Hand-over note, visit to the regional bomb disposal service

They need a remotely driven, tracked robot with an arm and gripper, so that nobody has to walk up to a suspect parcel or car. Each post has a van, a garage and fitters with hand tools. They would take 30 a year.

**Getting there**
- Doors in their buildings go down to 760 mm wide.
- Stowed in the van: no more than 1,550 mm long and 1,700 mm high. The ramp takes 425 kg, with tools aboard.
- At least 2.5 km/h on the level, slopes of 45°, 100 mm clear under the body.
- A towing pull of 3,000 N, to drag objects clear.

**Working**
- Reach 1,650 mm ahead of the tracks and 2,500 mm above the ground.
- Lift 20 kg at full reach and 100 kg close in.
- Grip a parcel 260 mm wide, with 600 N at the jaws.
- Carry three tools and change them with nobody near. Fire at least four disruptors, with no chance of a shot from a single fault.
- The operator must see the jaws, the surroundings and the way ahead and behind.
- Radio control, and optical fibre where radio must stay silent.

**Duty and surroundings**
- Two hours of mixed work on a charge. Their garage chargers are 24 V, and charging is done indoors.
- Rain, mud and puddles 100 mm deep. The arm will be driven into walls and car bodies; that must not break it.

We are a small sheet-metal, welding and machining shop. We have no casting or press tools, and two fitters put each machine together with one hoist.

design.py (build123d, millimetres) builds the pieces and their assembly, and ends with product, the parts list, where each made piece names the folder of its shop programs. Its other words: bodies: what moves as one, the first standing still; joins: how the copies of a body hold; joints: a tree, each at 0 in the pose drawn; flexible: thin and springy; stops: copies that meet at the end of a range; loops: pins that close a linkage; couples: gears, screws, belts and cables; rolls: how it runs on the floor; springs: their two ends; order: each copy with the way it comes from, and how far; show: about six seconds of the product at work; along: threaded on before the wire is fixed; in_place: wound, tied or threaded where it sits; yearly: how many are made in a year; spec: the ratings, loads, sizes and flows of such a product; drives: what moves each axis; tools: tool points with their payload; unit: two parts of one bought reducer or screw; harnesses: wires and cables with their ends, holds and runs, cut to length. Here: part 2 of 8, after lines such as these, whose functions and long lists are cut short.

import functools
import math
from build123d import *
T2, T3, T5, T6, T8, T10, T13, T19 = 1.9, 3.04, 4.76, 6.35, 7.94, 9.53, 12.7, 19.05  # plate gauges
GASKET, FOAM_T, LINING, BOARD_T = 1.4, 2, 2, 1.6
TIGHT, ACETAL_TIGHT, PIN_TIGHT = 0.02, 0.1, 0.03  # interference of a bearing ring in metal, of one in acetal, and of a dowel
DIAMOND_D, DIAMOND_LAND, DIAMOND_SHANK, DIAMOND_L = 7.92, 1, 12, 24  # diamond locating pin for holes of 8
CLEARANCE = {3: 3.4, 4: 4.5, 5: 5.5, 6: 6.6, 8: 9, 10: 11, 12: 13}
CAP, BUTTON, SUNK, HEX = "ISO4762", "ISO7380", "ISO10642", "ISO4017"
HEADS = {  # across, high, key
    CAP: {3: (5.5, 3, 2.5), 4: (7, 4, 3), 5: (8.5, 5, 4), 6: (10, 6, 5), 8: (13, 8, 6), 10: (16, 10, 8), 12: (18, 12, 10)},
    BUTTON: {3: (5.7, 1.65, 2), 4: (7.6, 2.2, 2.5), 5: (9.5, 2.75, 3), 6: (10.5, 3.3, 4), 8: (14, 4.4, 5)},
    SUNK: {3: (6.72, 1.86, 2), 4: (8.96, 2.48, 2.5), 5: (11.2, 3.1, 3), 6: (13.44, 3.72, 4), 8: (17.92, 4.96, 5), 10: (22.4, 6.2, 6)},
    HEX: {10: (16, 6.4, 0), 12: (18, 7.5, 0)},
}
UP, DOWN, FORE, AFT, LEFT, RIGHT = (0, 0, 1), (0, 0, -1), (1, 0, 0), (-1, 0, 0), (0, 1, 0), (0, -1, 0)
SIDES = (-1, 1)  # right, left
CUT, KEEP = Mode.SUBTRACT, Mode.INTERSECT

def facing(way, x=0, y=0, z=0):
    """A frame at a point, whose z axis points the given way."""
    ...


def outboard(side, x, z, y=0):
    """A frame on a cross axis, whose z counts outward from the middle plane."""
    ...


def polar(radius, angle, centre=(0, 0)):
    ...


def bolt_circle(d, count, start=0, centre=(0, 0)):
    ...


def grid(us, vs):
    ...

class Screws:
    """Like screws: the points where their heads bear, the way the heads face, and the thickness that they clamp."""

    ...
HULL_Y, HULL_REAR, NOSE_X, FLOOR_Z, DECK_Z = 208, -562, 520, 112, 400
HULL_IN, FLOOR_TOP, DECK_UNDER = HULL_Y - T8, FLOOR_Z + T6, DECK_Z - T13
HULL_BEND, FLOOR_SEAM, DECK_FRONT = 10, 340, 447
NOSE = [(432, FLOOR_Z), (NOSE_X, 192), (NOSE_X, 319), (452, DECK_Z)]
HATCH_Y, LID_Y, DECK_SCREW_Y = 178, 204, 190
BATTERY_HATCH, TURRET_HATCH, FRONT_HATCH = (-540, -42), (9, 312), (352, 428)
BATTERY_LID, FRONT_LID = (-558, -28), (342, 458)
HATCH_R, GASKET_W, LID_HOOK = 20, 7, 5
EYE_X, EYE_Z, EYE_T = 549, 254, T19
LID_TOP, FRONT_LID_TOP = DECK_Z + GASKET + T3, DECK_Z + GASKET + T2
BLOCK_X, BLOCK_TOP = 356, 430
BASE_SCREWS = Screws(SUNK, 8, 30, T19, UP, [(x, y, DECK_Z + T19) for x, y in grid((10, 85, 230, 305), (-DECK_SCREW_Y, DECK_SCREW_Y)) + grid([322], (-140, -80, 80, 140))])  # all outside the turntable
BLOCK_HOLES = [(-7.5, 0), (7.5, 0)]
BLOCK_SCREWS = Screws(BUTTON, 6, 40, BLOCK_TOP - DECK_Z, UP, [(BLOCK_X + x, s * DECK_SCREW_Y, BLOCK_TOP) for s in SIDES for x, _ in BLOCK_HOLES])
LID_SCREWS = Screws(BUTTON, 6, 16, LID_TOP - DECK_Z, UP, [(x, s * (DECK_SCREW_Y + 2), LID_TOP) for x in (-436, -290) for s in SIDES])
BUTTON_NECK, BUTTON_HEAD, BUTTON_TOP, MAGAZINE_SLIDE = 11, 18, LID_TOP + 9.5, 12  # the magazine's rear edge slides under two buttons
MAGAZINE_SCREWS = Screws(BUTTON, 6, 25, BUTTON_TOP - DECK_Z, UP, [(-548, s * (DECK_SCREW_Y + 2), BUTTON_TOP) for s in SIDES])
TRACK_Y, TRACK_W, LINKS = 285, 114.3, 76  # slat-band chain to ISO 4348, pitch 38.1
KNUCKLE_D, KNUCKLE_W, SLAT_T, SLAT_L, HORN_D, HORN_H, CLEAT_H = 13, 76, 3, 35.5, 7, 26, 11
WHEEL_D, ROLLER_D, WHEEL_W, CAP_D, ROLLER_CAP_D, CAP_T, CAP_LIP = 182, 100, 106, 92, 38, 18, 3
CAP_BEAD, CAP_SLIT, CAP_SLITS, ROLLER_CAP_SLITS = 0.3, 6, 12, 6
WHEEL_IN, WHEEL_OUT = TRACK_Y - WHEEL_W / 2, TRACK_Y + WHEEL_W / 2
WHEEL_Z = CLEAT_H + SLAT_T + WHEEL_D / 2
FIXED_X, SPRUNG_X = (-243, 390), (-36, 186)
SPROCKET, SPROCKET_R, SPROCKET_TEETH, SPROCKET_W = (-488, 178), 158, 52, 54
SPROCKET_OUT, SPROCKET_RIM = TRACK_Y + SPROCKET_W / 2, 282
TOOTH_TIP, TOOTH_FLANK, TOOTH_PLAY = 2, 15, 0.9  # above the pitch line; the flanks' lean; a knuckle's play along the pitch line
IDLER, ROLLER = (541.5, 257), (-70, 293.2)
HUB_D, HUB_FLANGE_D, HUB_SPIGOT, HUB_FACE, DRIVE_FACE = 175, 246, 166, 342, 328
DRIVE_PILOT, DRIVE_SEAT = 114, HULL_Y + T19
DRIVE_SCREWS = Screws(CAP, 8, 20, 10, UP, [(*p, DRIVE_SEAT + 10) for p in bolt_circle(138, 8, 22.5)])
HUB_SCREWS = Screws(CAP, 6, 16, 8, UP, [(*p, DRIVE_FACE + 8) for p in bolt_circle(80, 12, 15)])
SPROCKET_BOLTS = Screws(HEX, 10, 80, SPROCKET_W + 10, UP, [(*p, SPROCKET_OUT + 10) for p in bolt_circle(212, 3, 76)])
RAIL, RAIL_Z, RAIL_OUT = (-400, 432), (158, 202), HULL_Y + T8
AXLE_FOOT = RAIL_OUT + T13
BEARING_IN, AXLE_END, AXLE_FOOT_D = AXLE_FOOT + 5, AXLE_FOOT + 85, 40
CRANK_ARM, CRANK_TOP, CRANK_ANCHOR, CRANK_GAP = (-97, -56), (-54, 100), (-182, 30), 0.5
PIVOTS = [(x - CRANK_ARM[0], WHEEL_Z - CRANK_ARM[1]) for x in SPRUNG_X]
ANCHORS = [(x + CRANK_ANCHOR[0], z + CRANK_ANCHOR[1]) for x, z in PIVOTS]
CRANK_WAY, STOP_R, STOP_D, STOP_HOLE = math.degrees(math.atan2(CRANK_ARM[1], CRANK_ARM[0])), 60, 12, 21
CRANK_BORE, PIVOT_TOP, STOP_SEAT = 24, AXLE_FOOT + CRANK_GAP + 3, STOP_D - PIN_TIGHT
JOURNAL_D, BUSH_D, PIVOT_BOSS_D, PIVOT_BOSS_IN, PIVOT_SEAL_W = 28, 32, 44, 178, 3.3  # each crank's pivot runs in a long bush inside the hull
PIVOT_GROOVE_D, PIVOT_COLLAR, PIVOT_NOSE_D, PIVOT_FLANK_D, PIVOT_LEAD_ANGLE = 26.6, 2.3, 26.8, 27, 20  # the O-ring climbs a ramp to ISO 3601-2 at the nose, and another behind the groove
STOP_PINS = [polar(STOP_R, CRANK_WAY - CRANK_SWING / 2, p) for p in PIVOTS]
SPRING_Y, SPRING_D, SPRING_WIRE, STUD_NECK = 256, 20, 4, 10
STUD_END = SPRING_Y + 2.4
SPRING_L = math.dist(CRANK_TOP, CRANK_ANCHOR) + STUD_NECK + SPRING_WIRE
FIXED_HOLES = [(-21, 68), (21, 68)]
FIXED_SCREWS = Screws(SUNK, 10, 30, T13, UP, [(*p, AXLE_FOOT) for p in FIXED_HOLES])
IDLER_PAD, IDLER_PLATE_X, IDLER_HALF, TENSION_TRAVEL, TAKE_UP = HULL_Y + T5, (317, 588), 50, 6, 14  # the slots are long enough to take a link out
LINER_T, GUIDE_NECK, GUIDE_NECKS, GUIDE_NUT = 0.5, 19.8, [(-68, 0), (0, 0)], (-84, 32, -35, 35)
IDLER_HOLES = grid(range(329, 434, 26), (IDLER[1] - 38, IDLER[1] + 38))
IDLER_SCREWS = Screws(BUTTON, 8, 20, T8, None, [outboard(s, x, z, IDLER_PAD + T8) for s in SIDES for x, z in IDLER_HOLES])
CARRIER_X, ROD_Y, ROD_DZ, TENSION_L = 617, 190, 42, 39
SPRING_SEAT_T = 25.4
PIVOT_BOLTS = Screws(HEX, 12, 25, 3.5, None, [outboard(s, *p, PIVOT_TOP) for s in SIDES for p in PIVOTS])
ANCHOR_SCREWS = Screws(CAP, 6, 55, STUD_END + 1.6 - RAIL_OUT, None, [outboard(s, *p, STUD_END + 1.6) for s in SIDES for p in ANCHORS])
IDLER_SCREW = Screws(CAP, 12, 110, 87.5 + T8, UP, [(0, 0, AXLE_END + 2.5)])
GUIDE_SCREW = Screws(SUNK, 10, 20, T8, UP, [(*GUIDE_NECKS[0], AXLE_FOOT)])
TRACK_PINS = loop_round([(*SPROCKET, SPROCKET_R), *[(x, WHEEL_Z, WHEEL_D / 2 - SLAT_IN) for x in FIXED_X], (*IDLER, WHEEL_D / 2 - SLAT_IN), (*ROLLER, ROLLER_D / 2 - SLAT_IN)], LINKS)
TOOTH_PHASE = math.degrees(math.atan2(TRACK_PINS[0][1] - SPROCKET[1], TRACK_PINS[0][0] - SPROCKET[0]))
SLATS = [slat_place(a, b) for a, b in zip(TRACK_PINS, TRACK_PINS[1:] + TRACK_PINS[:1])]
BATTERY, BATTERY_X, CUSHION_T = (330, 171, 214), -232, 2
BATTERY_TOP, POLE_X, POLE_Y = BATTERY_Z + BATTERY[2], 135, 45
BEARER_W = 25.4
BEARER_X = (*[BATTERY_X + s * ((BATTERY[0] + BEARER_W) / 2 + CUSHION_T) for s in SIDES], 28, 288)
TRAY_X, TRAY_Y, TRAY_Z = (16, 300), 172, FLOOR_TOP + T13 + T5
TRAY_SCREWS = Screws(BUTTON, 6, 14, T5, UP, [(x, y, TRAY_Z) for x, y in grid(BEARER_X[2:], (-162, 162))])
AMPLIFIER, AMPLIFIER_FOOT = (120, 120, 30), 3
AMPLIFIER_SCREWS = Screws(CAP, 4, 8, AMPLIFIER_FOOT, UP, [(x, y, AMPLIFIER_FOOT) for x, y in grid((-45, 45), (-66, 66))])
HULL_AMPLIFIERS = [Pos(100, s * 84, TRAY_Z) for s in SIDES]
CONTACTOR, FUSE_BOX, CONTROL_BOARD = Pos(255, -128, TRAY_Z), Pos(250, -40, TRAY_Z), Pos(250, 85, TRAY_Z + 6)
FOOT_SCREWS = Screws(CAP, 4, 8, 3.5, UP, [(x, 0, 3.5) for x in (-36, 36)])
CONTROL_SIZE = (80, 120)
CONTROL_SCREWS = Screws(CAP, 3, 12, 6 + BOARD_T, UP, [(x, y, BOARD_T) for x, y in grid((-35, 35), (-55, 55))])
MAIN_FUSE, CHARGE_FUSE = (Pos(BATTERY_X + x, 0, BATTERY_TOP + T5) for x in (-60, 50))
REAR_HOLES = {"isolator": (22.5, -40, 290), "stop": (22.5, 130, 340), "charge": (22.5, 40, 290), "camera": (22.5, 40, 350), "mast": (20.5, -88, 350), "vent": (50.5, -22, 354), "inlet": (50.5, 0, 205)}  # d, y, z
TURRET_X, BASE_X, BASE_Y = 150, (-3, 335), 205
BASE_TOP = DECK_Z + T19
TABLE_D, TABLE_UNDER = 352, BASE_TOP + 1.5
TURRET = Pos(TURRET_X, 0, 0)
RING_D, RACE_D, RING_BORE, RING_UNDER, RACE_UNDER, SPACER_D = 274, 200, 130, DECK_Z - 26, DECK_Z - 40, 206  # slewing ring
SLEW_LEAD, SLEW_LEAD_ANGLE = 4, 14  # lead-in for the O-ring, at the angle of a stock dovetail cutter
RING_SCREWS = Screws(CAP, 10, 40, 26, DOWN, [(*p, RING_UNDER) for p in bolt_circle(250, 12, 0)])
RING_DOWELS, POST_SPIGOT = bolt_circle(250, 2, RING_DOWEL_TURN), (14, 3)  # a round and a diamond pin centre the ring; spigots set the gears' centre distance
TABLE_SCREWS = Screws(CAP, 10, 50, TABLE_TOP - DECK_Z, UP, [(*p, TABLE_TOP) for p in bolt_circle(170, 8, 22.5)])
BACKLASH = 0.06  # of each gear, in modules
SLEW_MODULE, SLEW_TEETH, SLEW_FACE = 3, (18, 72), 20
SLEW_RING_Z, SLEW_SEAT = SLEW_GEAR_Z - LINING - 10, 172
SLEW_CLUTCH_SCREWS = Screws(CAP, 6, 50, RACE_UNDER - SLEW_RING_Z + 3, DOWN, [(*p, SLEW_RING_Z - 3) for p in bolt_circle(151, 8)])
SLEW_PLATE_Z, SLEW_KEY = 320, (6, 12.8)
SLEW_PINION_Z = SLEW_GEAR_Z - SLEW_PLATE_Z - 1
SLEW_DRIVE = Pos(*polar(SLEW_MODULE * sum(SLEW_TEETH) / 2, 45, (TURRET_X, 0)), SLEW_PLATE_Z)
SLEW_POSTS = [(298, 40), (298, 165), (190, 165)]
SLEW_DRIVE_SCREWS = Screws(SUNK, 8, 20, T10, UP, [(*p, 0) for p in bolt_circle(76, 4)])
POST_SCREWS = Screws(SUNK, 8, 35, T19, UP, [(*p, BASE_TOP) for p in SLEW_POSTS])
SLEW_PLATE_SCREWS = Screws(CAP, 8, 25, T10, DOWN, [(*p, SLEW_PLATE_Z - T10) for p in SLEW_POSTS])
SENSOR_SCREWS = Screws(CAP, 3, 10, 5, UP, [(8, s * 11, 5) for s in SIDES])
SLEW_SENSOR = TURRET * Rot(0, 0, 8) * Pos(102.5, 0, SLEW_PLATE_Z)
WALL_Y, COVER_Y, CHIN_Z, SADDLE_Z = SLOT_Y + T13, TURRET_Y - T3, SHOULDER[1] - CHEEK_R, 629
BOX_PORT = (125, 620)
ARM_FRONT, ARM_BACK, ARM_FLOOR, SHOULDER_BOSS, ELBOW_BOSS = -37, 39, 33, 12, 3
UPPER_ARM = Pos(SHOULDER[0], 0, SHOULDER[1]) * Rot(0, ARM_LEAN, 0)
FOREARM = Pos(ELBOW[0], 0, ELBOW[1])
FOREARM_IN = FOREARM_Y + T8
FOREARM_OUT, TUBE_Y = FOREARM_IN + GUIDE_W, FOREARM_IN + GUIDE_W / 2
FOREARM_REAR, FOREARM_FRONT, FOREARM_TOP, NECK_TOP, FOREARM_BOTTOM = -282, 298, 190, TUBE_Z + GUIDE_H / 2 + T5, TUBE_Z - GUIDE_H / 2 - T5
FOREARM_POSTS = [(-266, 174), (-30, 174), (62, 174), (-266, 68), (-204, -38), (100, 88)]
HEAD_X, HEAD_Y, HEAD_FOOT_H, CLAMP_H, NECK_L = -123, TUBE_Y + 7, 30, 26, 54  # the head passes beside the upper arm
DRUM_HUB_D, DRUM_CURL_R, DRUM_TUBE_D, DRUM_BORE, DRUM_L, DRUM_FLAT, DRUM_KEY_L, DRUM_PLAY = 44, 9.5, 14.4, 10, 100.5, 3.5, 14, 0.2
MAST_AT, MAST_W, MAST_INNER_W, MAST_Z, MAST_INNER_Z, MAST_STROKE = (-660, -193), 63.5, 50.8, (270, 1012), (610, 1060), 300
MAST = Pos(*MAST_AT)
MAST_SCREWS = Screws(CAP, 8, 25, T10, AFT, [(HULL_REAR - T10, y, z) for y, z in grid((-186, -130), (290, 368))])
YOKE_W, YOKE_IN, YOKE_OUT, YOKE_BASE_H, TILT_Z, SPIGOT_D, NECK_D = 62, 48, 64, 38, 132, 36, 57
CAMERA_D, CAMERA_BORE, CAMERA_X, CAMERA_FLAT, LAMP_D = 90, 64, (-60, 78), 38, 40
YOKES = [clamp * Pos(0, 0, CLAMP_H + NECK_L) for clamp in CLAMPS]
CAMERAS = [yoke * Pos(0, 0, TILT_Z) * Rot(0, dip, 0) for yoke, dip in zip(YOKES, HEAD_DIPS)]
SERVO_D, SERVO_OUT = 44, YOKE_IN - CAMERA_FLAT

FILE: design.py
PAN_SERVO, TILT_SERVO, TILT_OUTPUT = Pos(0, 0, -SERVO_OUT), facing(LEFT, 0, CAMERA_FLAT, 0), facing(LEFT, 0, CAMERA_FLAT, TILT_Z)
SERVO_SCREWS = Screws(CAP, 3, 8, 3, UP, [(*polar(26, a), 3) for a in (20, 160, 200, 340)])
SERVO_OUT_SCREWS = Screws(SUNK, 3, 12, T6, UP, [(*p, SERVO_OUT + T6) for p in bolt_circle(23, 4, 45)])
YOKE_SCREWS = Screws(SUNK, 4, 12, T6, LEFT, [(x, YOKE_IN + T6, z) for x, z in grid((-20, 20), (10, 26))])
YOKE_LID_SCREWS = Screws(SUNK, 3, 8, T3, UP, [(x, y, YOKE_BASE_H + T3) for x, y in grid((-12, 12), (-43, 43))])
YOKE_SHELL_SCREWS = Screws(BUTTON, 3, 8, 2.5, None, [facing((s, 0, 0), s * YOKE_W / 2, YOKE_IN + T6 / 2, z) for s in SIDES for z in (50, 90, 125)])
YOKE_TOP_SCREW = Screws(BUTTON, 3, 8, 2.5, UP, [(0, YOKE_IN + T6 / 2, TILT_Z + YOKE_W / 2)])
NECK_SCREW = Screws(BUTTON, 3, 6, 0, RIGHT, [(0, -NECK_D / 2, 10 - NECK_L)])  # shuts the neck's drain
LAMPS = [Rot(s * 19, 0, 0) * facing(FORE, 0, 0, (CAMERA_D + LAMP_D) / 2) for s in SIDES]

# ---- Tool magazine
MAGAZINE_X, MAGAZINE_Y, MAGAZINE_Z, SILL_X, SILL_Z, HOOD_R = (-558, -207), 183, LID_TOP + T6, -542, 506, 117
HOOD = [(MAGAZINE_X[1], MAGAZINE_Z), (MAGAZINE_X[1], 527, 3), (-377, 698, HOOD_R - T2), (-459, 572)]
LOCK_X, LOCK_TOP, LOCK_L, LOCK_SINK = -222, 448, 40, 28
LOCK_SCREWS = Screws(CAP, 6, 30, LOCK_TOP - LOCK_SINK - DECK_Z, UP, [(LOCK_X - 8, s * (DECK_SCREW_Y + 3), LOCK_TOP - LOCK_SINK) for s in SIDES])
LOCKS = [Pos(LOCK_X, s * (DECK_SCREW_Y + 3), 0) for s in SIDES]
KNOB_STUD = Screws(CAP, 8, 55, 0, FORE, [(55 - LOCK_L / 2 - MAGAZINE_SLIDE, 0, LOCK_TOP - 14)])
SEAT_Y, SEAT_AT, SEAT_TILT, SEAT_D, SEAT_BORE, SEAT_L = (-MAGAZINE_Y - T13 / 2, -85, 120), [(-496, 644), (-592, 551)], 40, 60, 46, 36
SEAT_PIN_Z = 6  # a pin that clocks the tool, and across from it a ball that holds it
SEAT_ARM_TOP = 550
SEAT_ARM_SCREWS = Screws(BUTTON, 6, 14, 0, UP, [(x, 0, SEAT_ARM_TOP) for x in (-552, -520)])  # a tool's tail wears their heads, not the arm
SEATS = [Pos(x, y, z) * Rot(0, -SEAT_TILT, 0) for y in SEAT_Y for x, z in SEAT_AT]
RACK = SEATS[0]
TOOL_PLUG = Pos(SILL_X + 42, -12, SILL_Z)  # parked in a hole of the sill
TOOL_COIL = [[x, 2.8 * k - 14, z] for k in range(31) for x, z in [polar(54, 225 + 45 * k, (-440, 678))]]  # four turns: the lead spans 1210 from the tool socket to the jaws at full stroke

# ---- The nets at the plugs, from pin 1 on, and the places of the cable ties
POWER_PINS = ["DRIVE", "GND"]
BUS_PINS = ["+24V", "GND", "CANH", "CANL", "VIDEO", "VIDEO_RETURN"]
FIRING_PINS = ["FIRE_SUPPLY", "GND", "+24V", "CANH", "CANL", "ARM"]
TOOL_PINS = ["TOOL_COMMON", "TOOL_FORWARD", "TOOL_REVERSE"]
SERVO_PINS = ["DRIVE_AUX", "GND", "CANH", "CANL"]
HEAD_PINS = ["HEAD", "GND", "CANH", "CANL", "PICTURE"]
CAMERA_PINS, REAR_PINS = ["+24V", "GND", "VIDEO"], ["AUX", "GND", "REAR_VIDEO"]
CAN_PINS = ["CANH", "CANL", "AUX"]


def motor_pins(channel):
    return [f"MOTOR_{channel}2", "DRIVE_AUX", f"BRAKE_{channel}", f"MOTOR_{channel}1", "+5V", "GND", f"STEP_{channel}", f"SIDE_{channel}"]


def trigger_pins(k):
    return [f"FIRE_{k}A", f"FIRE_{k}B"]


def sensor_pins(channel):
    return ["+5V", "GND", f"ANGLE_{channel}"]


def mount(out, run, *at):
    """The frame of a tie mount: z out of its wall, x along the bundle."""
    return Location(Plane(at, x_dir=run, z_dir=out))


TRUNK_X, POWER_Z, SIGNAL_Z = (-420, -250, -80, 70), 290, 220
HULL_TIES = [mount((0, -s, 0), FORE, x, s * HULL_IN, z) for s, z in ((-1, POWER_Z), (1, POWER_Z)) for x in TRUNK_X]
SIGNAL_TIES = [mount(RIGHT, FORE, max(x, -390), HULL_IN, SIGNAL_Z) for x in TRUNK_X]
REAR_TIE, TRAY_TIE = mount(FORE, LEFT, HULL_REAR + T6, 110, 280), mount(UP, AFT, 182, 4, TRAY_Z)
LEFT_TIES = [mount(LEFT, FORE, x, WALL_Y, 620) for x in (130, 215)]
RIGHT_TIE = mount(RIGHT, UP, BOX_PORT[0], -WALL_Y, 592)
ARM_TIES = [UPPER_ARM * mount(RIGHT, AFT, *p) for p in [(-41, SHOULDER_BOSS, 0)] + [(-130 * k, ARM_FLOOR, -34 if k < 4 else 0) for k in range(1, 6)]]
FOREARM_TIES = [FOREARM * mount(LEFT, UP, 32, FOREARM_IN, 112), FOREARM * mount(DOWN, AFT, -70, 85, FOREARM_TOP - T5)]
ROOF_TIES = [FOREARM * mount(DOWN, FORE, x, y, FOREARM_TOP - T5) for x, y in ((-70, 105), (-70, 125))]
YOKE_TIES = [yoke * mount(LEFT, UP, 0, YOKE_IN + T6, 75) for yoke in YOKES]
CAMERA_TIES = [camera * mount(AFT, UP, 26, -8, 2) for camera in CAMERAS]
POST_CLIP = FOREARM * Pos(FOREARM_POSTS[5][0], FOREARM_OUT - 6, FOREARM_POSTS[5][1])
MAST_TIES = [MAST * mount(LEFT, UP, 0, MAST_W / 2, z) for z in (470, 610, 750)]
TIE_MOUNTS = [*HULL_TIES, *SIGNAL_TIES, REAR_TIE, TRAY_TIE, *LEFT_TIES, RIGHT_TIE, *ARM_TIES, *FOREARM_TIES, *ROOF_TIES, *MAST_TIES, *YOKE_TIES, *CAMERA_TIES]
MAST_PORT_Z = 420


# ---- Sketches
def outline(*corners):
    """A closed sketch through corners (u, v) or (u, v, radius)."""
    runs = []
    for before, corner, after in zip(corners[-1:] + corners[:-1], corners, corners[1:] + corners[:1]):
        p, radius = Vector(*corner[:2]), corner[2] if len(corner) > 2 else 0
        a, b = (Vector(*before[:2]) - p).normalized(), (Vector(*after[:2]) - p).normalized()
        half = math.radians(a.get_angle(b)) / 2
        runs.append([p + a * (radius / math.tan(half)), p + (a + b).normalized() * (radius / math.sin(half) - radius), p + b * (radius / math.tan(half))] if radius else [p])
    with BuildSketch(mode=Mode.PRIVATE) as sketch:
        with BuildLine():
            for run, following in zip(runs, runs[1:] + runs[:1]):
                if len(run) == 3:
                    ThreePointArc(*run)
                if (following[0] - run[-1]).length > 1e-6:
                    Line(run[-1], following[0])
        make_face()
    return sketch.sketch


def rect(u0, u1, v0, v1, radius=0):
    return outline((u0, v0, radius), (u1, v0, radius), (u1, v1, radius), (u0, v1, radius))


def discs(d, *centres):
    with BuildSketch(mode=Mode.PRIVATE) as sketch:
        with Locations(*centres or [(0, 0)]):
            Circle(d / 2)
    return sketch.sketch


def slot(a, b, d, d_end=None):
    """Two round ends and their common tangents."""
    r0, r1 = d / 2, (d_end or d) / 2
    way, open_by = math.degrees(math.atan2(b[1] - a[1], b[0] - a[0])), math.degrees(math.acos((r0 - r1) / math.dist(a, b)))
    with BuildSketch(mode=Mode.PRIVATE) as sketch:
        with BuildLine():
            first = ThreePointArc(polar(r0, way + open_by, a), polar(r0, way + 180, a), polar(r0, way - open_by, a))
            second = ThreePointArc(polar(r1, way - open_by, b), polar(r1, way, b), polar(r1, way + open_by, b))
            Line(first @ 1, second @ 0)
            Line(second @ 1, first @ 0)
        make_face()
    return sketch.sketch


def eased(sketch, radius):
    """The sketch with its inside corners rounded, as an end mill leaves them."""
    face = sketch.faces()[0]
    return face.fillet_2d(radius, [v for v in face.vertices() if sum(face.is_inside(Vector(*p)) for p in bolt_circle(0.2, 36, 1, (v.X, v.Y))) > 19])


def hexagon(flats, radius=0):
    return outline(*[(*p, radius) for p in bolt_circle(flats / math.cos(math.pi / 6), 6)])


def drum_key(play=0):
    """The section of a cable drum's end, or with play that of the hole which turns it."""
    face = (discs(DRUM_TUBE_D + 2 * play) - rect(DRUM_FLAT + play, DRUM_TUBE_D, -DRUM_TUBE_D, DRUM_TUBE_D)).faces()[0]
    return face.fillet_2d(3.1 + play, [v for v in face.vertices() if v.X > 0])


def folded(t, radius, *corners):
    """The edge of a bent sheet. Its metal lies left of the line through corners; a third number is that bend's own inner radius."""
    points = [Vector(*c[:2]) for c in corners]
    ways = [(b - a).normalized() for a, b in zip(points, points[1:])]
    right, left = [], []
    for corner, p, a, b in zip(corners, points, ways[:1] + ways, ways + ways[-1:]):
        turn, r = a.cross(b).Z, corner[2] if len(corner) > 2 else radius
        q = p + Vector(-a.Y - b.Y, a.X + b.X) * (t / (1 + a.dot(b)))
        right.append((p.X, p.Y, 0 if abs(turn) < 1e-9 else r + t * (turn > 0)))
        left.append((q.X, q.Y, 0 if abs(turn) < 1e-9 else r + t * (turn < 0)))
    return outline(*right, *left[::-1])


def teeth(module, count):
    """An involute spur gear of 20 degrees, with a tooth on the u axis."""
    pitch_r, angle = module * count / 2, math.radians(20)
    base, root, tip = pitch_r * math.cos(angle), pitch_r - 1.25 * module, pitch_r + module
    involute = lambda a: math.tan(a) - a
    half = lambda r: math.degrees((math.pi / 2 - BACKLASH) / count + involute(angle) - involute(math.acos(min(base / r, 1))))
    radii = [max(base, root) + (tip - max(base, root)) * k / 2 for k in range(3)]
    edges = []
    for at in (k * 360 / count for k in range(count)):
        rise, fall = ([polar(r, at + s * half(r)) for r in radii] for s in SIDES)
        feet = [polar(root, a) for a in (at - half(root), at + half(root), at + 360 / count - half(root))]
        edges += [Edge.make_three_point_arc(*rise), Edge.make_three_point_arc(rise[2], polar(tip, at), fall[2]), Edge.make_three_point_arc(*fall), Edge.make_line(*feet[1:])]
        if base > root:
            edges += [Edge.make_line(feet[0], rise[0]), Edge.make_line(fall[0], feet[1])]
    return Face(Wire(edges))


# ---- Features: each adds to or cuts from the part that is being built
def upright(sketch, z0, z1, mode=Mode.ADD):
    """Extrudes a sketch in (x, y) from z0 to z1."""
    extrude(Plane.XY.offset(z0) * sketch, z1 - z0, dir=UP, mode=mode)


def across(sketch, y0, y1, mode=Mode.ADD):
    """Extrudes a sketch in (x, z) from y0 to y1."""
    extrude(Plane.XZ.offset(-y0) * sketch, y1 - y0, dir=LEFT, mode=mode)


def along(sketch, x0, x1, mode=Mode.ADD):
    """Extrudes a sketch in (y, z) from x0 to x1."""
    extrude(Plane.YZ.offset(x0) * sketch, x1 - x0, dir=FORE, mode=mode)


def half_section(*rows):
    """A sketch through rows (diameter, z) or (diameter, z, chamfer), to be revolved about z."""
    points = []
    for before, row, after in zip(rows[-1:] + rows[:-1], rows, rows[1:] + rows[:1]):
        p = Vector(row[0] / 2, row[1])
        points += [p + (Vector(n[0] / 2, n[1]) - p).normalized() * row[2] for n in (before, after)] if len(row) > 2 else [p]
    return Plane.XZ * outline(*[(p.X, p.Y) for p in points])


def turned(*rows, at=Location(), mode=Mode.ADD):
    """Revolves a half section about the z axis of a frame."""
    revolve(at * half_section(*rows), Axis(at), mode=mode)


def stepped(z, *steps, at=Location(), bore=0, mode=Mode.ADD):
    """Revolves a row of diameters, each (diameter, where it ends), that starts at z."""
    starts = [z, *(end for _, end in steps)]
    turned((bore, z), *[row for (d, end), start in zip(steps, starts) for row in ((d, start), (d, end))], (bore, starts[-1]), at=at, mode=mode)


def holes(places, *rows):
    """Cuts a hole of that half section at each place."""
    tool = revolve(half_section(*rows), Axis.Z, mode=Mode.PRIVATE)
    add([place * tool for place in places], mode=CUT)


# ---- Standard parts. Every screw and nut goes in with threadlocker, which also seals the threads that pass through a wall.
@functools.cache
def make_screw(standard, d, length):
    head, high, key = HEADS[standard][d]
    shank = [(0, -length), (d, -length, min(0.12 * d, 0.6))]
    with BuildPart() as screw:
        if standard == CAP:
            turned(*shank, (d, 0), (head, 0), (head, high, 0.08 * d), (0, high))
        elif standard == BUTTON:
            turned(*shank, (d, 0), (head, 0), (head, 0.15 * high), (0.9 * head, 0.4 * high), (0.5 * head, high), (0, high))
        elif standard == SUNK:
            turned(*shank, (d, -high), (head, 0), (0, 0))
        else:
            turned(*shank, (d, 0), (0, 0))
            upright(hexagon(head), 0, high)
        top = 0 if standard == SUNK else high
        if key:
            upright(hexagon(key), top - 0.55 * high, top, CUT)
    return screw.part


def fitted(screws, *frames):
    """The screws of a pattern, once in each frame."""
    return [frame * place * make_screw(screws.standard, screws.d, screws.length) for frame in frames or [Location()] for place in screws.places]


@functools.cache
def make_nut(d, flats, high):
    with BuildPart() as nut:
        upright(hexagon(flats) - discs(d), 0, high)
    return nut.part


@functools.cache
def make_lock_nut():
    with BuildPart() as nut:
        add(make_nut(10, 16, 8.4))
        stepped(8.4, (15, 11.4), bore=10)
    return nut.part


@functools.cache
def make_ring(bore, outside, width):
    """A washer, disc spring, bearing ring, seal, spacer or, with no bore, a dowel."""
    with BuildPart() as ring:
        stepped(0, (outside, width), bore=bore)
    return ring.part


@functools.cache
def make_diamond_pin():
    """A round shank, and a head that bears only on two lands. Its x axis points at the pilot or round pin that it works with."""
    lands = outline((-DIAMOND_LAND / 2, 4), (-3, 0), (-DIAMOND_LAND / 2, -4), (DIAMOND_LAND / 2, -4), (3, 0), (DIAMOND_LAND / 2, 4))
    with BuildPart() as pin:
        stepped(0, (8, DIAMOND_SHANK))
        upright(discs(DIAMOND_D) & lands, DIAMOND_SHANK, DIAMOND_L)
    return pin.part


@functools.cache
def make_locknut(d, outside, width):
    with BuildPart() as nut:
        turned((d, 0), (outside - 6, 0), (outside, 1.7), (outside, width), (d, width))
        with PolarLocations(outside / 2, 4):
            Box(4, 5, 3 * width, mode=CUT)
    return nut.part


@functools.cache
def make_o_ring(bore, cord):
    with BuildPart() as ring:
        Torus((bore + cord) / 2, cord / 2)
    return ring.part


# ---- Hull: a TIG-welded tub, drilled and powder-coated after welding
def rail_holes():
    """Cut, tapped or reamed through rail and hull side together. The M10 are tightened to 28 N m and the M6 to 7."""
    return discs(PIVOT_BOSS_D + 0.3, *PIVOTS) + discs(FIXED_SCREWS.d, *[(x + u, WHEEL_Z + v) for x in FIXED_X for u, v in FIXED_HOLES]) + discs(ANCHOR_SCREWS.d, *ANCHORS) + discs(STOP_SEAT, *STOP_PINS)


@functools.cache
def make_hull_side():
    bend = HULL_BEND + T6
    with BuildPart() as side:
        across(outline((HULL_REAR, DECK_Z), (HULL_REAR, FLOOR_Z, bend), *[(*p, bend) for p in NOSE[:-1]], NOSE[-1]), 0, T8)
        across(discs(DRIVE_PILOT + 1, SPROCKET) + discs(IDLER_SCREWS.d, *IDLER_HOLES) + rail_holes(), 0, T8, CUT)
    return side.part


def make_belly():
    with BuildPart() as belly:
        across(folded(T6, HULL_BEND, (HULL_REAR, DECK_UNDER), (HULL_REAR, FLOOR_Z), (FLOOR_SEAM, FLOOR_Z)), -HULL_IN, HULL_IN)
        for d, y, z in REAR_HOLES.values():
            along(discs(d, (y, z)), HULL_REAR, HULL_REAR + T6, CUT)
        MAST_SCREWS.tap(through=T6)
    return belly.part


def make_mast_pad():
    """Thickens the rear wall behind the mast's screws"""
    with BuildPart() as pad:
        along(rect(-198, -118, 278, 380, 4) - discs(MAST_SCREWS.d, *[tuple(p.position)[1:] for p in MAST_SCREWS.places]), HULL_REAR + T6, HULL_REAR + T6 + T10)
    return pad.part


def make_nose():
    with BuildPart() as nose:
        across(folded(T6, HULL_BEND, (FLOOR_SEAM, FLOOR_Z), *NOSE), -HULL_IN, HULL_IN)
    return nose.part


def hatch(ends, more=0):
    return rect(ends[0] - more, ends[1] + more, -HATCH_Y - more, HATCH_Y + more, HATCH_R + more)


def make_deck():
    with BuildPart() as deck:
        upright(rect(HULL_REAR, DECK_FRONT, -HULL_IN, HULL_IN), DECK_UNDER, DECK_Z)
        upright(hatch(BATTERY_HATCH) + hatch(FRONT_HATCH) + rect(*TURRET_HATCH, -HATCH_Y, HATCH_Y, 10), DECK_UNDER, DECK_Z, CUT)
        for screws in (BASE_SCREWS, BLOCK_SCREWS, LID_SCREWS, MAGAZINE_SCREWS, LOCK_SCREWS):
            screws.tap(through=T13)
    return deck.part


@functools.cache
def make_bulkhead():
    with BuildPart() as bulkhead:
        along(outline((-HULL_IN + 10, FLOOR_TOP), (HULL_IN - 10, FLOOR_TOP), (HULL_IN, FLOOR_TOP + 10), (HULL_IN, DECK_UNDER), (-HULL_IN, DECK_UNDER), (-HULL_IN, FLOOR_TOP + 10)), 0, T8)
        along(rect(-160, 160, 160, 362, 30), 0, T8, CUT)  # cable way
    return bulkhead.part


@functools.cache
def make_side_rail():
    with BuildPart() as rail:
        across(rect(*RAIL, *RAIL_Z, 4), 0, T8)
        for x, z in PIVOTS:
            across(rect(x - 72, x + 31, z - 42, RAIL_Z[1] - 10, 8), 0, T8)
        across(rail_holes(), 0, T8, CUT)
    return rail.part


@functools.cache
def make_drive_pad():
    with BuildPart() as pad:
        upright(discs(162) - discs(DRIVE_PILOT), HULL_Y, DRIVE_SEAT)
        DRIVE_SCREWS.tap()
    return pad.part


@functools.cache
def make_idler_pad():
    with BuildPart() as pad:
        across(rect(IDLER_PLATE_X[0] - 5, 450, IDLER[1] - IDLER_HALF - 2, IDLER[1] + IDLER_HALF + 2, 4) - discs(IDLER_SCREWS.d, *IDLER_HOLES), 0, T5)
    return pad.part


@functools.cache
def make_roller_boss():
    with BuildPart() as boss:
        turned((12, HULL_Y), (42, HULL_Y), (42, AXLE_FOOT, 1), (12, AXLE_FOOT))
    return boss.part


@functools.cache
def make_pivot_boss():
    """Passes through hull side and rail, and is welded to both; the outer seam lies in a chamfer and is dressed flush"""
    with BuildPart() as boss:
        turned((BUSH_D, PIVOT_BOSS_IN, 0.5), (PIVOT_BOSS_D + 4, PIVOT_BOSS_IN, 1), (PIVOT_BOSS_D + 4, HULL_IN), (PIVOT_BOSS_D, HULL_IN), (PIVOT_BOSS_D, RAIL_OUT, 2), (BUSH_D, RAIL_OUT, 0.4))
    return boss.part


@functools.cache
def make_spring_seat():
    with BuildPart() as seat:
        along(rect(-15, 15, -ROD_DZ - 15, ROD_DZ + 15, 4) - discs(11, (0, -ROD_DZ), (0, ROD_DZ)), 0, SPRING_SEAT_T)
    return seat.part


def make_towing_eye():
    with BuildPart() as eye:
        upright(outline((NOSE_X, -70), (EYE_X + 29, -22, 14), (EYE_X + 29, 22, 14), (NOSE_X, 70)) - discs(30, (EYE_X, 0)), EYE_Z, EYE_Z + EYE_T)
    return eye.part


def make_battery_lid():
    with BuildPart() as lid:
        upright(rect(*BATTERY_LID, -LID_Y, LID_Y, 5), DECK_Z + GASKET, LID_TOP)
        for screws in (LID_SCREWS, MAGAZINE_SCREWS, LOCK_SCREWS):
            screws.clear()
    return lid.part


def make_gasket(ends):
    """Foam tape round a hatch, inside the screws. Washers keep the lid's gap, and so the squeeze of 30%"""
    with BuildPart() as gasket:
        upright(hatch(ends, GASKET_W) - hatch(ends), DECK_Z, DECK_Z + FOAM_T)
    return gasket.part


def make_front_lid():
    half = HULL_Y + 1 + T2
    with BuildPart() as lid:
        along(folded(T2, 2, (half, DECK_Z - 16), (half, FRONT_LID_TOP), (-half, FRONT_LID_TOP), (-half, DECK_Z - 16)), *FRONT_LID)
        across(rect(*FRONT_LID, DECK_Z - 16, DECK_Z + 16, 9), -half, half, KEEP)
        BLOCK_SCREWS.clear()
    return lid.part


@functools.cache
def make_lid_bar():
    """An angle that keeps a lid flat on its foam; at a lid's front edge it hooks under the deck"""
    with BuildPart() as bar:
        across(outline((0, 0), (T19, 0), (T19, T5), (T5, T5), (T5, T19), (0, T19)), HATCH_R + 2 - HATCH_Y, HATCH_Y - HATCH_R - 2)
    return bar.part


@functools.cache
def make_corner_block():
    with BuildPart() as block:
        upright(rect(-18, 18, -18, 18, 2) - discs(CLEARANCE[BLOCK_SCREWS.d], *BLOCK_HOLES), FRONT_LID_TOP, BLOCK_TOP)
    return block.part


# ---- Running gear
@functools.cache
def make_track_drive():
    """Encoder, brake, motor, flange and planetary stages, from the inside out."""
    with BuildPart() as case:
        stepped(4, (60, 20), (100, 55), (110, 195), (DRIVE_PILOT - 0.1, DRIVE_SEAT), (156, DRIVE_SEAT + 10), (118, DRIVE_FACE - 17))
        stepped(DRIVE_FACE - 60, (60.1, DRIVE_FACE), mode=CUT)
        DRIVE_SCREWS.clear()
    return case.part


@functools.cache
def make_track_drive_flange():
    with BuildPart() as flange:
        stepped(DRIVE_FACE - 60, (60, DRIVE_FACE - 16.5), (98, DRIVE_FACE))
        HUB_SCREWS.tap()
    return flange.part


@functools.cache
def make_sprocket_hub():
    lip, flange = SPROCKET_OUT - 6, SPROCKET_OUT + 10
    with BuildPart() as hub:
        turned((0, DRIVE_FACE), (98.1, DRIVE_FACE), (98.1, DRIVE_FACE - 3, 0.5), (150, DRIVE_FACE - 3), (150, lip), (HUB_SPIGOT - 0.1, lip, 1), (HUB_SPIGOT - 0.1, SPROCKET_OUT),
               (HUB_FLANGE_D, SPROCKET_OUT), (HUB_FLANGE_D, flange, 1), (HUB_D, flange), (HUB_D, HUB_FACE, 7), (0, HUB_FACE))
        HUB_SCREWS.clear(sink=6)
        SPROCKET_BOLTS.clear()
    return hub.part


def tooth_gap():
    """On the u axis: a knuckle's seat, drawn out by its play, between flanks that a worn or cold chain rides up."""
    r, lean = KNUCKLE_D / 2, math.radians(TOOTH_FLANK)
    half = lambda u: TOOTH_PLAY / 2 + r / math.cos(lean) + u * math.tan(lean)
    return outline((SPROCKET_R - r, -half(-r), r), (SPROCKET_R + 3, -half(3)), (SPROCKET_R + 3, half(3)), (SPROCKET_R - r, half(-r), r))

@functools.cache
def make_sprocket():
    """Two rows of teeth at half the chain's pitch, with a groove for its guide pins between them."""
    inner, tips, gap = SPROCKET_OUT - SPROCKET_W, 2 * (SPROCKET_R + TOOTH_TIP), tooth_gap()
    with BuildPart() as sprocket:
        stepped(inner, (tips, TRACK_Y - 9), (2 * (SPROCKET_R - HORN_H - 2), TRACK_Y + 9), (tips, SPROCKET_OUT), bore=HUB_SPIGOT)
        upright(Sketch() + [Rot(0, 0, TOOTH_PHASE + k * 360 / SPROCKET_TEETH) * gap for k in range(SPROCKET_TEETH)], inner, SPROCKET_OUT, CUT)
        upright(discs(SPROCKET_RIM) - discs(HUB_FLANGE_D), SPROCKET_OUT - 2, SPROCKET_OUT, CUT)
        SPROCKET_BOLTS.clear()
    return sprocket.part


def twin_disc(d, seat, seat_w, bore, cap):
    """The section of a wheel: rims that run on the slats, steps that clear the knuckles, a groove for the guide pins, an undercut for the cap's bead, two bearing seats."""
    mouth, floor = cap - CAP_LIP, WHEEL_OUT - CAP_T
    step, groove, rim = d - 2 * (KNUCKLE_D - SLAT_T) - 1, d - 2 * HORN_H - 6, (WHEEL_W - KNUCKLE_W) / 2 - 0.6
    return [(seat, WHEEL_IN, 0.5), (d, WHEEL_IN, 1), (d, WHEEL_IN + rim), (step, WHEEL_IN + rim), (step, TRACK_Y - 12), (groove, TRACK_Y - 12), (groove, TRACK_Y + 12), (step, TRACK_Y + 12),
            (step, WHEEL_OUT - rim), (d, WHEEL_OUT - rim), (d, WHEEL_OUT, 1), (mouth, WHEEL_OUT, 0.6), (mouth, floor + 5), (mouth + 1.2, floor + 5), (mouth + 1.2, floor + 2), (mouth, floor + 2), (mouth, floor),
            (seat, floor, 0.5), (seat, AXLE_END - seat_w), (bore, AXLE_END - seat_w), (bore, BEARING_IN + seat_w), (seat, BEARING_IN + seat_w)]


@functools.cache
def make_wheel():
    with BuildPart() as wheel:
        turned(*twin_disc(WHEEL_D, 47 - ACETAL_TIGHT, 14, 40, CAP_D))  # seats for bearings 6204
    return wheel.part


@functools.cache
def make_return_roller():
    with BuildPart() as roller:
        turned(*twin_disc(ROLLER_D, 32 - ACETAL_TIGHT, 7, 28, ROLLER_CAP_D))  # seats for bearings 6804
    return roller.part


def snap_cap(d, slits):
    """A slit skirt whose bead leads in at 15 degrees and out at 35, and a notch under the lip for a blade. A wheel's cap takes about 40 N to press in and 80 N to lift."""
    mouth, floor = d - CAP_LIP, WHEEL_OUT - CAP_T
    bead = mouth + 2 * CAP_BEAD
    turned((0, WHEEL_OUT - 1), (mouth - 3, WHEEL_OUT - 1), (mouth - 3, floor), (mouth - 1.2, floor), (bead, floor + 3.4), (bead, floor + 4.5), (mouth - 0.1, floor + 5), (mouth - 0.1, WHEEL_OUT + 0.2),
           (d, WHEEL_OUT + 0.2), (d, WHEEL_OUT + 2, 0.4), (0, WHEEL_OUT + 2))
    upright(Sketch() + [Rot(0, 0, k * 360 / slits) * rect(mouth / 2 - 4, d, -CAP_SLIT / 2, CAP_SLIT / 2) for k in range(slits)], floor, WHEEL_OUT - 1.5, CUT)
    upright(slot((mouth / 2 - 1, 0), (d, 0), CAP_SLIT), floor, WHEEL_OUT + 1, CUT)


@functools.cache
def make_wheel_cap():
    with BuildPart() as cap:
        snap_cap(CAP_D, CAP_SLITS)
    return cap.part


@functools.cache
def make_roller_cap():
    with BuildPart() as cap:
        snap_cap(ROLLER_CAP_D, ROLLER_CAP_SLITS)
    return cap.part


@functools.cache
def make_axle():
    with BuildPart() as axle:
        turned((12.5, AXLE_FOOT), (AXLE_FOOT_D, AXLE_FOOT), (AXLE_FOOT_D, AXLE_FOOT + 2.8), (30, AXLE_FOOT + 2.8), (30, AXLE_FOOT + 4.4, 0.5), (23.5, AXLE_FOOT + 4.4),
               (23.5, BEARING_IN), (20, BEARING_IN), (20, AXLE_END, 0.8), (12.5, AXLE_END))
    return axle.part


@functools.cache
def make_fixed_arm():
    with BuildPart() as arm:
        upright(outline((-16, -21, 8), (16, -21, 8), (38, 56, 8), (38, 84, 8), (-38, 84, 8), (-38, 56, 8)) - discs(12), RAIL_OUT, AXLE_FOOT)
        FIXED_SCREWS.clear()
    return arm.part


@functools.cache
def make_bell_crank():
    with BuildPart() as crank:
        across(slot((0, 0), CRANK_ARM, 40, AXLE_FOOT_D + 1) + slot((0, 0), CRANK_TOP, 40, 28), 0, T13)
        across(discs(CRANK_BORE) + discs(12, CRANK_ARM) + discs(6, CRANK_TOP), 0, T13, CUT)
        across(discs(STOP_HOLE, polar(STOP_R, CRANK_WAY)), 0, T13, CUT)  # the stop pin ends the swing both ways
    return crank.part


@functools.cache
def make_crank_bush():
    """Greased, behind an O-ring. Its edges bear 9 MPa on level ground, and 35 with the whole robot on one pair of wheels."""
    end = RAIL_OUT - PIVOT_SEAL_W
    with BuildPart() as bush:
        turned((JOURNAL_D, PIVOT_BOSS_IN), (BUSH_D + 0.06, PIVOT_BOSS_IN, 0.4), (BUSH_D + 0.06, end, 0.4), (JOURNAL_D, end, 0.3))
    return bush.part


@functools.cache
def make_crank_pivot():
    """Pressed into its crank, and drawn against the shoulder by the bolt."""
    journal, shoulder, groove = JOURNAL_D - 0.12, RAIL_OUT + CRANK_GAP, PIVOT_BOSS_IN - 0.2  # the bush closes by 0.05 as it is pressed in
    nose, ramp = ((journal - d) / 2 / math.tan(math.radians(PIVOT_LEAD_ANGLE)) for d in (PIVOT_NOSE_D, PIVOT_FLANK_D))
    collar = groove - 1.6 - PIVOT_COLLAR
    with BuildPart() as pivot:
        turned((0, collar - nose), (PIVOT_NOSE_D, collar - nose), (journal, collar), (journal, groove - 1.6), (PIVOT_GROOVE_D, groove - 1.6), (PIVOT_GROOVE_D, groove),  # groove for a circlip to DIN 471
               (PIVOT_FLANK_D, groove), (journal, groove + ramp), (journal, shoulder), (CRANK_BORE + 0.05, shoulder), (CRANK_BORE + 0.05, PIVOT_TOP - PIVOT_BOLTS.grip, 0.5), (0, PIVOT_TOP - PIVOT_BOLTS.grip))
        PIVOT_BOLTS.tap(outboard(1, *PIVOTS[0]))
    return pivot.part


def stud_section(foot):
    return [(6.6, foot), (18, foot), (18, SPRING_Y - 11), (15, SPRING_Y - 11), (15, 2 * SPRING_Y - STUD_END), (STUD_NECK, 2 * SPRING_Y - STUD_END), (STUD_NECK, STUD_END, 0.3), (6.6, STUD_END)]


@functools.cache
def make_anchor_stud():
    with BuildPart() as stud:
        turned(*stud_section(RAIL_OUT))
    return stud.part


@functools.cache
def make_crank_stud():
    with BuildPart() as stud:
        turned(*stud_section(AXLE_FOOT + CRANK_GAP))
    return stud.part


@functools.cache
def make_wheel_spring():
    eye = (SPRING_D - SPRING_WIRE) / 2
    eyes = (0, eye), (0, SPRING_L - eye)
    with BuildPart() as spring:
        stepped(2 * eye - 1, (SPRING_D, SPRING_L - 2 * eye + 1), bore=SPRING_D - 2 * SPRING_WIRE)
        across((discs(SPRING_D - 0.1, *eyes) & rect(-SPRING_D, SPRING_D, 0, SPRING_L)) - discs(SPRING_D - 2 * SPRING_WIRE, *eyes), -SPRING_WIRE / 2, SPRING_WIRE / 2)
    return spring.part


@functools.cache
def make_tension_spring():
    with BuildPart() as spring:
        stepped(0, (30, TENSION_L), bore=21)
    return spring.part


@functools.cache
def make_idler_plate():
    with BuildPart() as plate:
        across(rect(*IDLER_PLATE_X, IDLER[1] - IDLER_HALF, IDLER[1] + IDLER_HALF, 3), 0, T8)
        across(discs(9, *IDLER_HOLES), 0, T8, CUT)
        for x in (IDLER[0] + u for u, _ in GUIDE_NECKS):
            across(slot((x - TENSION_TRAVEL + 0.2, IDLER[1]), (x + TAKE_UP, IDLER[1]), GUIDE_NECK + 0.4), 0, T8, CUT)
    return plate.part


@functools.cache
def make_idler_carrier():
    with BuildPart() as carrier:
        across(folded(T8, 12, (CARRIER_X - IDLER[0], ROD_Y - 22), (CARRIER_X - IDLER[0], AXLE_FOOT), (GUIDE_NUT[0] - 2, AXLE_FOOT)), -ROD_DZ - 14, ROD_DZ + 14)
        upright(discs(13), AXLE_FOOT - T8, AXLE_FOOT, CUT)
        GUIDE_SCREW.clear()
        along(discs(10, *[(s * ROD_DZ, ROD_Y - LINER_T) for s in SIDES]), 0, CARRIER_X - IDLER[0], CUT)
    return carrier.part


@functools.cache
def make_guide_nut():
    """Its two necks run in the idler plate's slots and keep it from turning. It bears over 116, so that the slide would lock only at a friction of 0.85."""
    back, face = HULL_Y + 0.3 - LINER_T, IDLER_PAD - 0.1 - 2 * LINER_T
    with BuildPart() as nut:
        upright(rect(*GUIDE_NUT, 4), back, face)
        upright(discs(GUIDE_NECK, *GUIDE_NECKS), face, AXLE_FOOT - T8)
        upright(discs(GUIDE_SCREW.d, GUIDE_NECKS[0]) + discs(IDLER_SCREW.d, GUIDE_NECKS[1]), back, AXLE_FOOT - T8, CUT)
    return nut.part


@functools.cache
def make_guide_liner():
    """One on each face of the idler plate, hung on the guide nut's necks"""
    with BuildPart() as liner:
        upright(rect(*GUIDE_NUT, 4) - discs(GUIDE_NECK + 0.2, *GUIDE_NECKS), 0, LINER_T)
    return liner.part


@functools.cache
def make_track_chain():
    with BuildPart() as slat:
        upright(rect(-SLAT_L / 2, SLAT_L / 2, -TRACK_W / 2, TRACK_W / 2), 0, SLAT_T)
        turned((0, 0), (HORN_D, 0), (HORN_D, 6 - HORN_H), (3, -HORN_H), (0, -HORN_H))
    with BuildPart() as chain:
        across(discs(KNUCKLE_D, *TRACK_PINS), -KNUCKLE_W / 2, KNUCKLE_W / 2)
        add([place * slat.part for place in SLATS])
    return chain.part


@functools.cache
def make_cleat():
    with BuildPart() as cleat:
        loft([Plane.XY.offset(z) * outline((-end, -half), (end, -half), (waist, -12), (waist, 12), (end, half), (-end, half), (-waist, 12), (-waist, -12))
              for z, waist, end, half in ((0, 16, 12, 56), (CLEAT_H, 9, 6, 45))], ruled=True)
    return cleat.part


# ---- Supply and electronics
@functools.cache
def make_bearer():
    with BuildPart() as bearer:
        upright(rect(-BEARER_W / 2, BEARER_W / 2, -TRAY_Y - 2, TRAY_Y + 2), 0, T13)
        upright(discs(8) + discs(6, *[(0, p.position.Y) for p in TRAY_SCREWS.places[:2]]), 0, T13, CUT)
    return bearer.part


def make_battery_tray():
    half = BATTERY[1] + CUSHION_T + T3
    with BuildPart() as tray:
        along(folded(T3, 4, (-half, FLOOR_TOP + 30), (-half, FLOOR_TOP), (half, FLOOR_TOP), (half, FLOOR_TOP + 30)), BATTERY_X - 150, BATTERY_X + 150)
    return tray.part


@functools.cache
def make_cushion():
    """Takes up the tolerance of a battery's case."""
    with BuildPart() as pad:
        upright(rect(-70, 70, -5, 5), 0, CUSHION_T)
    return pad.part


@functools.cache
def make_battery():
    with BuildPart() as battery:
        along(rect(-BATTERY[1] / 2, BATTERY[1] / 2, 0, BATTERY[2], 5), -BATTERY[0] / 2, BATTERY[0] / 2)
        for s in SIDES:
            stepped(BATTERY[2], (18, BATTERY[2] + 5), (8, BATTERY[2] + 17), at=Pos(s * POLE_X, POLE_Y))
    return battery.part


def make_battery_strap():
    with BuildPart() as strap:
        upright(rect(BEARER_X[0] - 10, BEARER_X[1] + 9.5, -20, 20, 5) - discs(9, *[(x, 0) for x in BEARER_X[:2]]), BATTERY_TOP, BATTERY_TOP + T5)
        for fuse in (MAIN_FUSE, CHARGE_FUSE):
            FOOT_SCREWS.tap(fuse.inverse(), through=T5)
    return strap.part


@functools.cache
def make_threaded_rod(d, length):
    with BuildPart() as rod:
        stepped(-length, (d, 0))
    return rod.part


def make_electronics_tray():
    with BuildPart() as tray:
        upright(rect(*TRAY_X, -TRAY_Y, TRAY_Y, 8), TRAY_Z - T5, TRAY_Z)
        TRAY_SCREWS.clear()
        for screws, frames in ((AMPLIFIER_SCREWS, HULL_AMPLIFIERS), (FOOT_SCREWS, (CONTACTOR, FUSE_BOX)), (CONTROL_SCREWS, [CONTROL_BOARD])):
            for frame in frames:
                screws.tap(frame.inverse(), through=T5)
    return tray.part


@functools.cache
def make_amplifier():
    length, width, high = AMPLIFIER
    with BuildPart() as amplifier:
        upright(rect(-length / 2, length / 2, -width / 2 - 12, width / 2 + 12, 3), 0, AMPLIFIER_FOOT)
        upright(rect(-length / 2, length / 2, -width / 2, width / 2, 4), AMPLIFIER_FOOT, high)
        AMPLIFIER_SCREWS.clear()
    return amplifier.part


def make_stud_unit(width, high):
    """A contactor, fuse holder or fuse box on a two-hole foot, with two M6 studs on top."""
    with BuildPart() as unit:
        upright(rect(-43, 43, -12, 12, 4), 0, FOOT_SCREWS.grip)
        upright(rect(-29, 29, -width / 2, width / 2, 4), 0, high)
        upright(discs(6, (-18, 0), (18, 0)), high, high + 12)
        FOOT_SCREWS.clear()
    return unit.part


@functools.cache
def make_panel_unit(d, behind, *front, bore=0):
    """A switch, socket, gland or camera that a nut clamps in a wall: its threaded body behind, and its steps in front."""
    with BuildPart() as unit:
        stepped(-behind, (d, 0), *front, bore=bore)
    return unit.part


@functools.cache
def make_hull_vent():
    """A hooded vent with a filter mat. One low and one high, each 13.8 cm2 open, air the batteries as IEC 62485-2 asks"""
    with BuildPart() as vent:
        stepped(-12, (50, 0), (58, 18))
        stepped(-12, (42, 15), mode=CUT)
        upright(Sketch() + [Rot(0, 0, 60 * k) * rect(16, 30, -9, 9) for k in range(6)], 2, 15, CUT)
    return vent.part


def make_control_board():
    with BuildPart() as board:
        upright(rect(-CONTROL_SIZE[0] / 2, CONTROL_SIZE[0] / 2, -CONTROL_SIZE[1] / 2, CONTROL_SIZE[1] / 2) - discs(3.2, *[tuple(p.position)[:2] for p in CONTROL_SCREWS.places]), 0, BOARD_T)
    return board.part


# ---- Slewing unit
def make_base_plate():
    mouth = SPACER_D + 2 * SLEW_LEAD * math.tan(math.radians(SLEW_LEAD_ANGLE))
    with BuildPart() as plate:
        upright(rect(*BASE_X, -BASE_Y, BASE_Y, 3) - discs(SPACER_D, (TURRET_X, 0)), DECK_Z, BASE_TOP)
        turned((0, BASE_TOP - SLEW_LEAD), (SPACER_D, BASE_TOP - SLEW_LEAD), (mouth, BASE_TOP), (0, BASE_TOP), at=TURRET, mode=CUT)
        BASE_SCREWS.clear()
        POST_SCREWS.clear()
        RING_SCREWS.tap(TURRET.inverse(), through=T19)
        upright(TURRET * discs(8 - PIN_TIGHT, *RING_DOWELS), DECK_Z, BASE_TOP, CUT)
        upright(discs(POST_SPIGOT[0], *SLEW_POSTS), DECK_Z, DECK_Z + POST_SPIGOT[1] + 0.5, CUT)
    return plate.part


def race(gap):
    """The line that parts the slewing ring's halves, from the top down."""
    return [(RACE_D + gap, DECK_Z), (RACE_D + gap, DECK_Z - 6), (RACE_D + 14 + gap, DECK_Z - 13), (RACE_D + gap, DECK_Z - 20)]


def make_slewing_ring_outer():
    with BuildPart() as ring:
        turned(*race(0.1), (RACE_D + 0.1, RING_UNDER), (RING_D, RING_UNDER), (RING_D, DECK_Z))
        RING_SCREWS.clear()
        upright(discs(8.02, *RING_DOWELS), DECK_Z - 14, DECK_Z, CUT)
    return ring.part


def make_slewing_ring_inner():
    with BuildPart() as ring:
        turned(*race(0), (RACE_D, RACE_UNDER), (RING_BORE, RACE_UNDER), (RING_BORE, DECK_Z))
        TABLE_SCREWS.tap()
        SLEW_CLUTCH_SCREWS.tap()
    return ring.part


def make_slew_spacer():
    d, groove = SPACER_D - 0.4, SPACER_D - 6.6  # groove for an O-ring of 4
    with BuildPart() as spacer:
        turned((116, DECK_Z - 4, 0.5), (RING_BORE - 0.08, DECK_Z - 4, 0.8), (RING_BORE - 0.08, DECK_Z), (RACE_D - 2, DECK_Z), (d, DECK_Z + 4), (d, DECK_Z + 8), (groove, DECK_Z + 8), (groove, DECK_Z + 12.8),
               (d, DECK_Z + 12.8), (d, TABLE_UNDER), (RING_BORE - 0.4, TABLE_UNDER), (RING_BORE - 0.4, TABLE_UNDER + 4, 0.8), (116, TABLE_UNDER + 4, 0.5))
        TABLE_SCREWS.clear()
    return spacer.part


def make_slew_gear():
    with BuildPart() as gear:
        upright(teeth(SLEW_MODULE, SLEW_TEETH[1]) - discs(SLEW_SEAT), 0, SLEW_FACE)
    return gear.part


@functools.cache
def make_slew_lining():
    with BuildPart() as lining:
        upright(discs(RACE_D - 2) - discs(SLEW_SEAT + 0.4), 0, LINING)
    return lining.part


def make_slew_pressure_ring():
    with BuildPart() as ring:
        turned((RING_BORE, SLEW_RING_Z, 1), (RACE_D - 2, SLEW_RING_Z), (RACE_D - 2, SLEW_RING_Z + 10), (SLEW_SEAT - 0.1, SLEW_RING_Z + 10), (SLEW_SEAT - 0.1, RACE_UNDER - 0.6, 0.5), (RING_BORE, RACE_UNDER - 0.6))
        SLEW_CLUTCH_SCREWS.clear()
    return ring.part


def make_slew_pinion():
    foot, (key, key_top) = SLEW_PINION_Z, SLEW_KEY
    with BuildPart() as pinion:
        upright(teeth(SLEW_MODULE, SLEW_TEETH[0]), foot, foot + SLEW_FACE + 2)
        upright(discs(42), 3, foot)
        upright(discs(20) + rect(0, key_top, -key / 2, key / 2), 0, 50, CUT)  # keyway to DIN 6885
        along(discs(6, (0, 10)), 0, 21, CUT)
    return pinion.part


def make_slew_drive():
    with BuildPart() as case:
        upright(rect(-46, 50, -48, 48, 12), -T10 - 72, -T10)
        upright(discs(49.9), -T10, -T10 + 4)
        stepped(44, (64, 62), (76, 200), (70, 232), (44, 246), at=facing(RIGHT, 22, 0, -T10 - 46))
        upright(discs(20.1), -60, 0, CUT)
        SLEW_DRIVE_SCREWS.tap()
    return case.part


def make_slew_drive_shaft():
    with BuildPart() as shaft:
        upright(discs(20), -60, 38)
        upright(rect(0, 12.5, -2.98, 2.98), 4, 36)
    return shaft.part


def make_slew_plate():
    with BuildPart() as plate:
        upright(outline((246, -8, 5), (310, -8, 5), (310, 176, 10), (178, 176, 10), (178, 92, 5), (236, 36, 5)) - discs(50, tuple(SLEW_DRIVE.position)[:2]), SLEW_PLATE_Z - T10, SLEW_PLATE_Z)
        SLEW_DRIVE_SCREWS.clear(SLEW_DRIVE.inverse())
        SLEW_PLATE_SCREWS.clear()
        upright(discs(POST_SPIGOT[0], *SLEW_POSTS), SLEW_PLATE_Z - POST_SPIGOT[1] - 0.5, SLEW_PLATE_Z, CUT)
        SENSOR_SCREWS.tap(SLEW_SENSOR.inverse(), through=T10)
    return plate.part
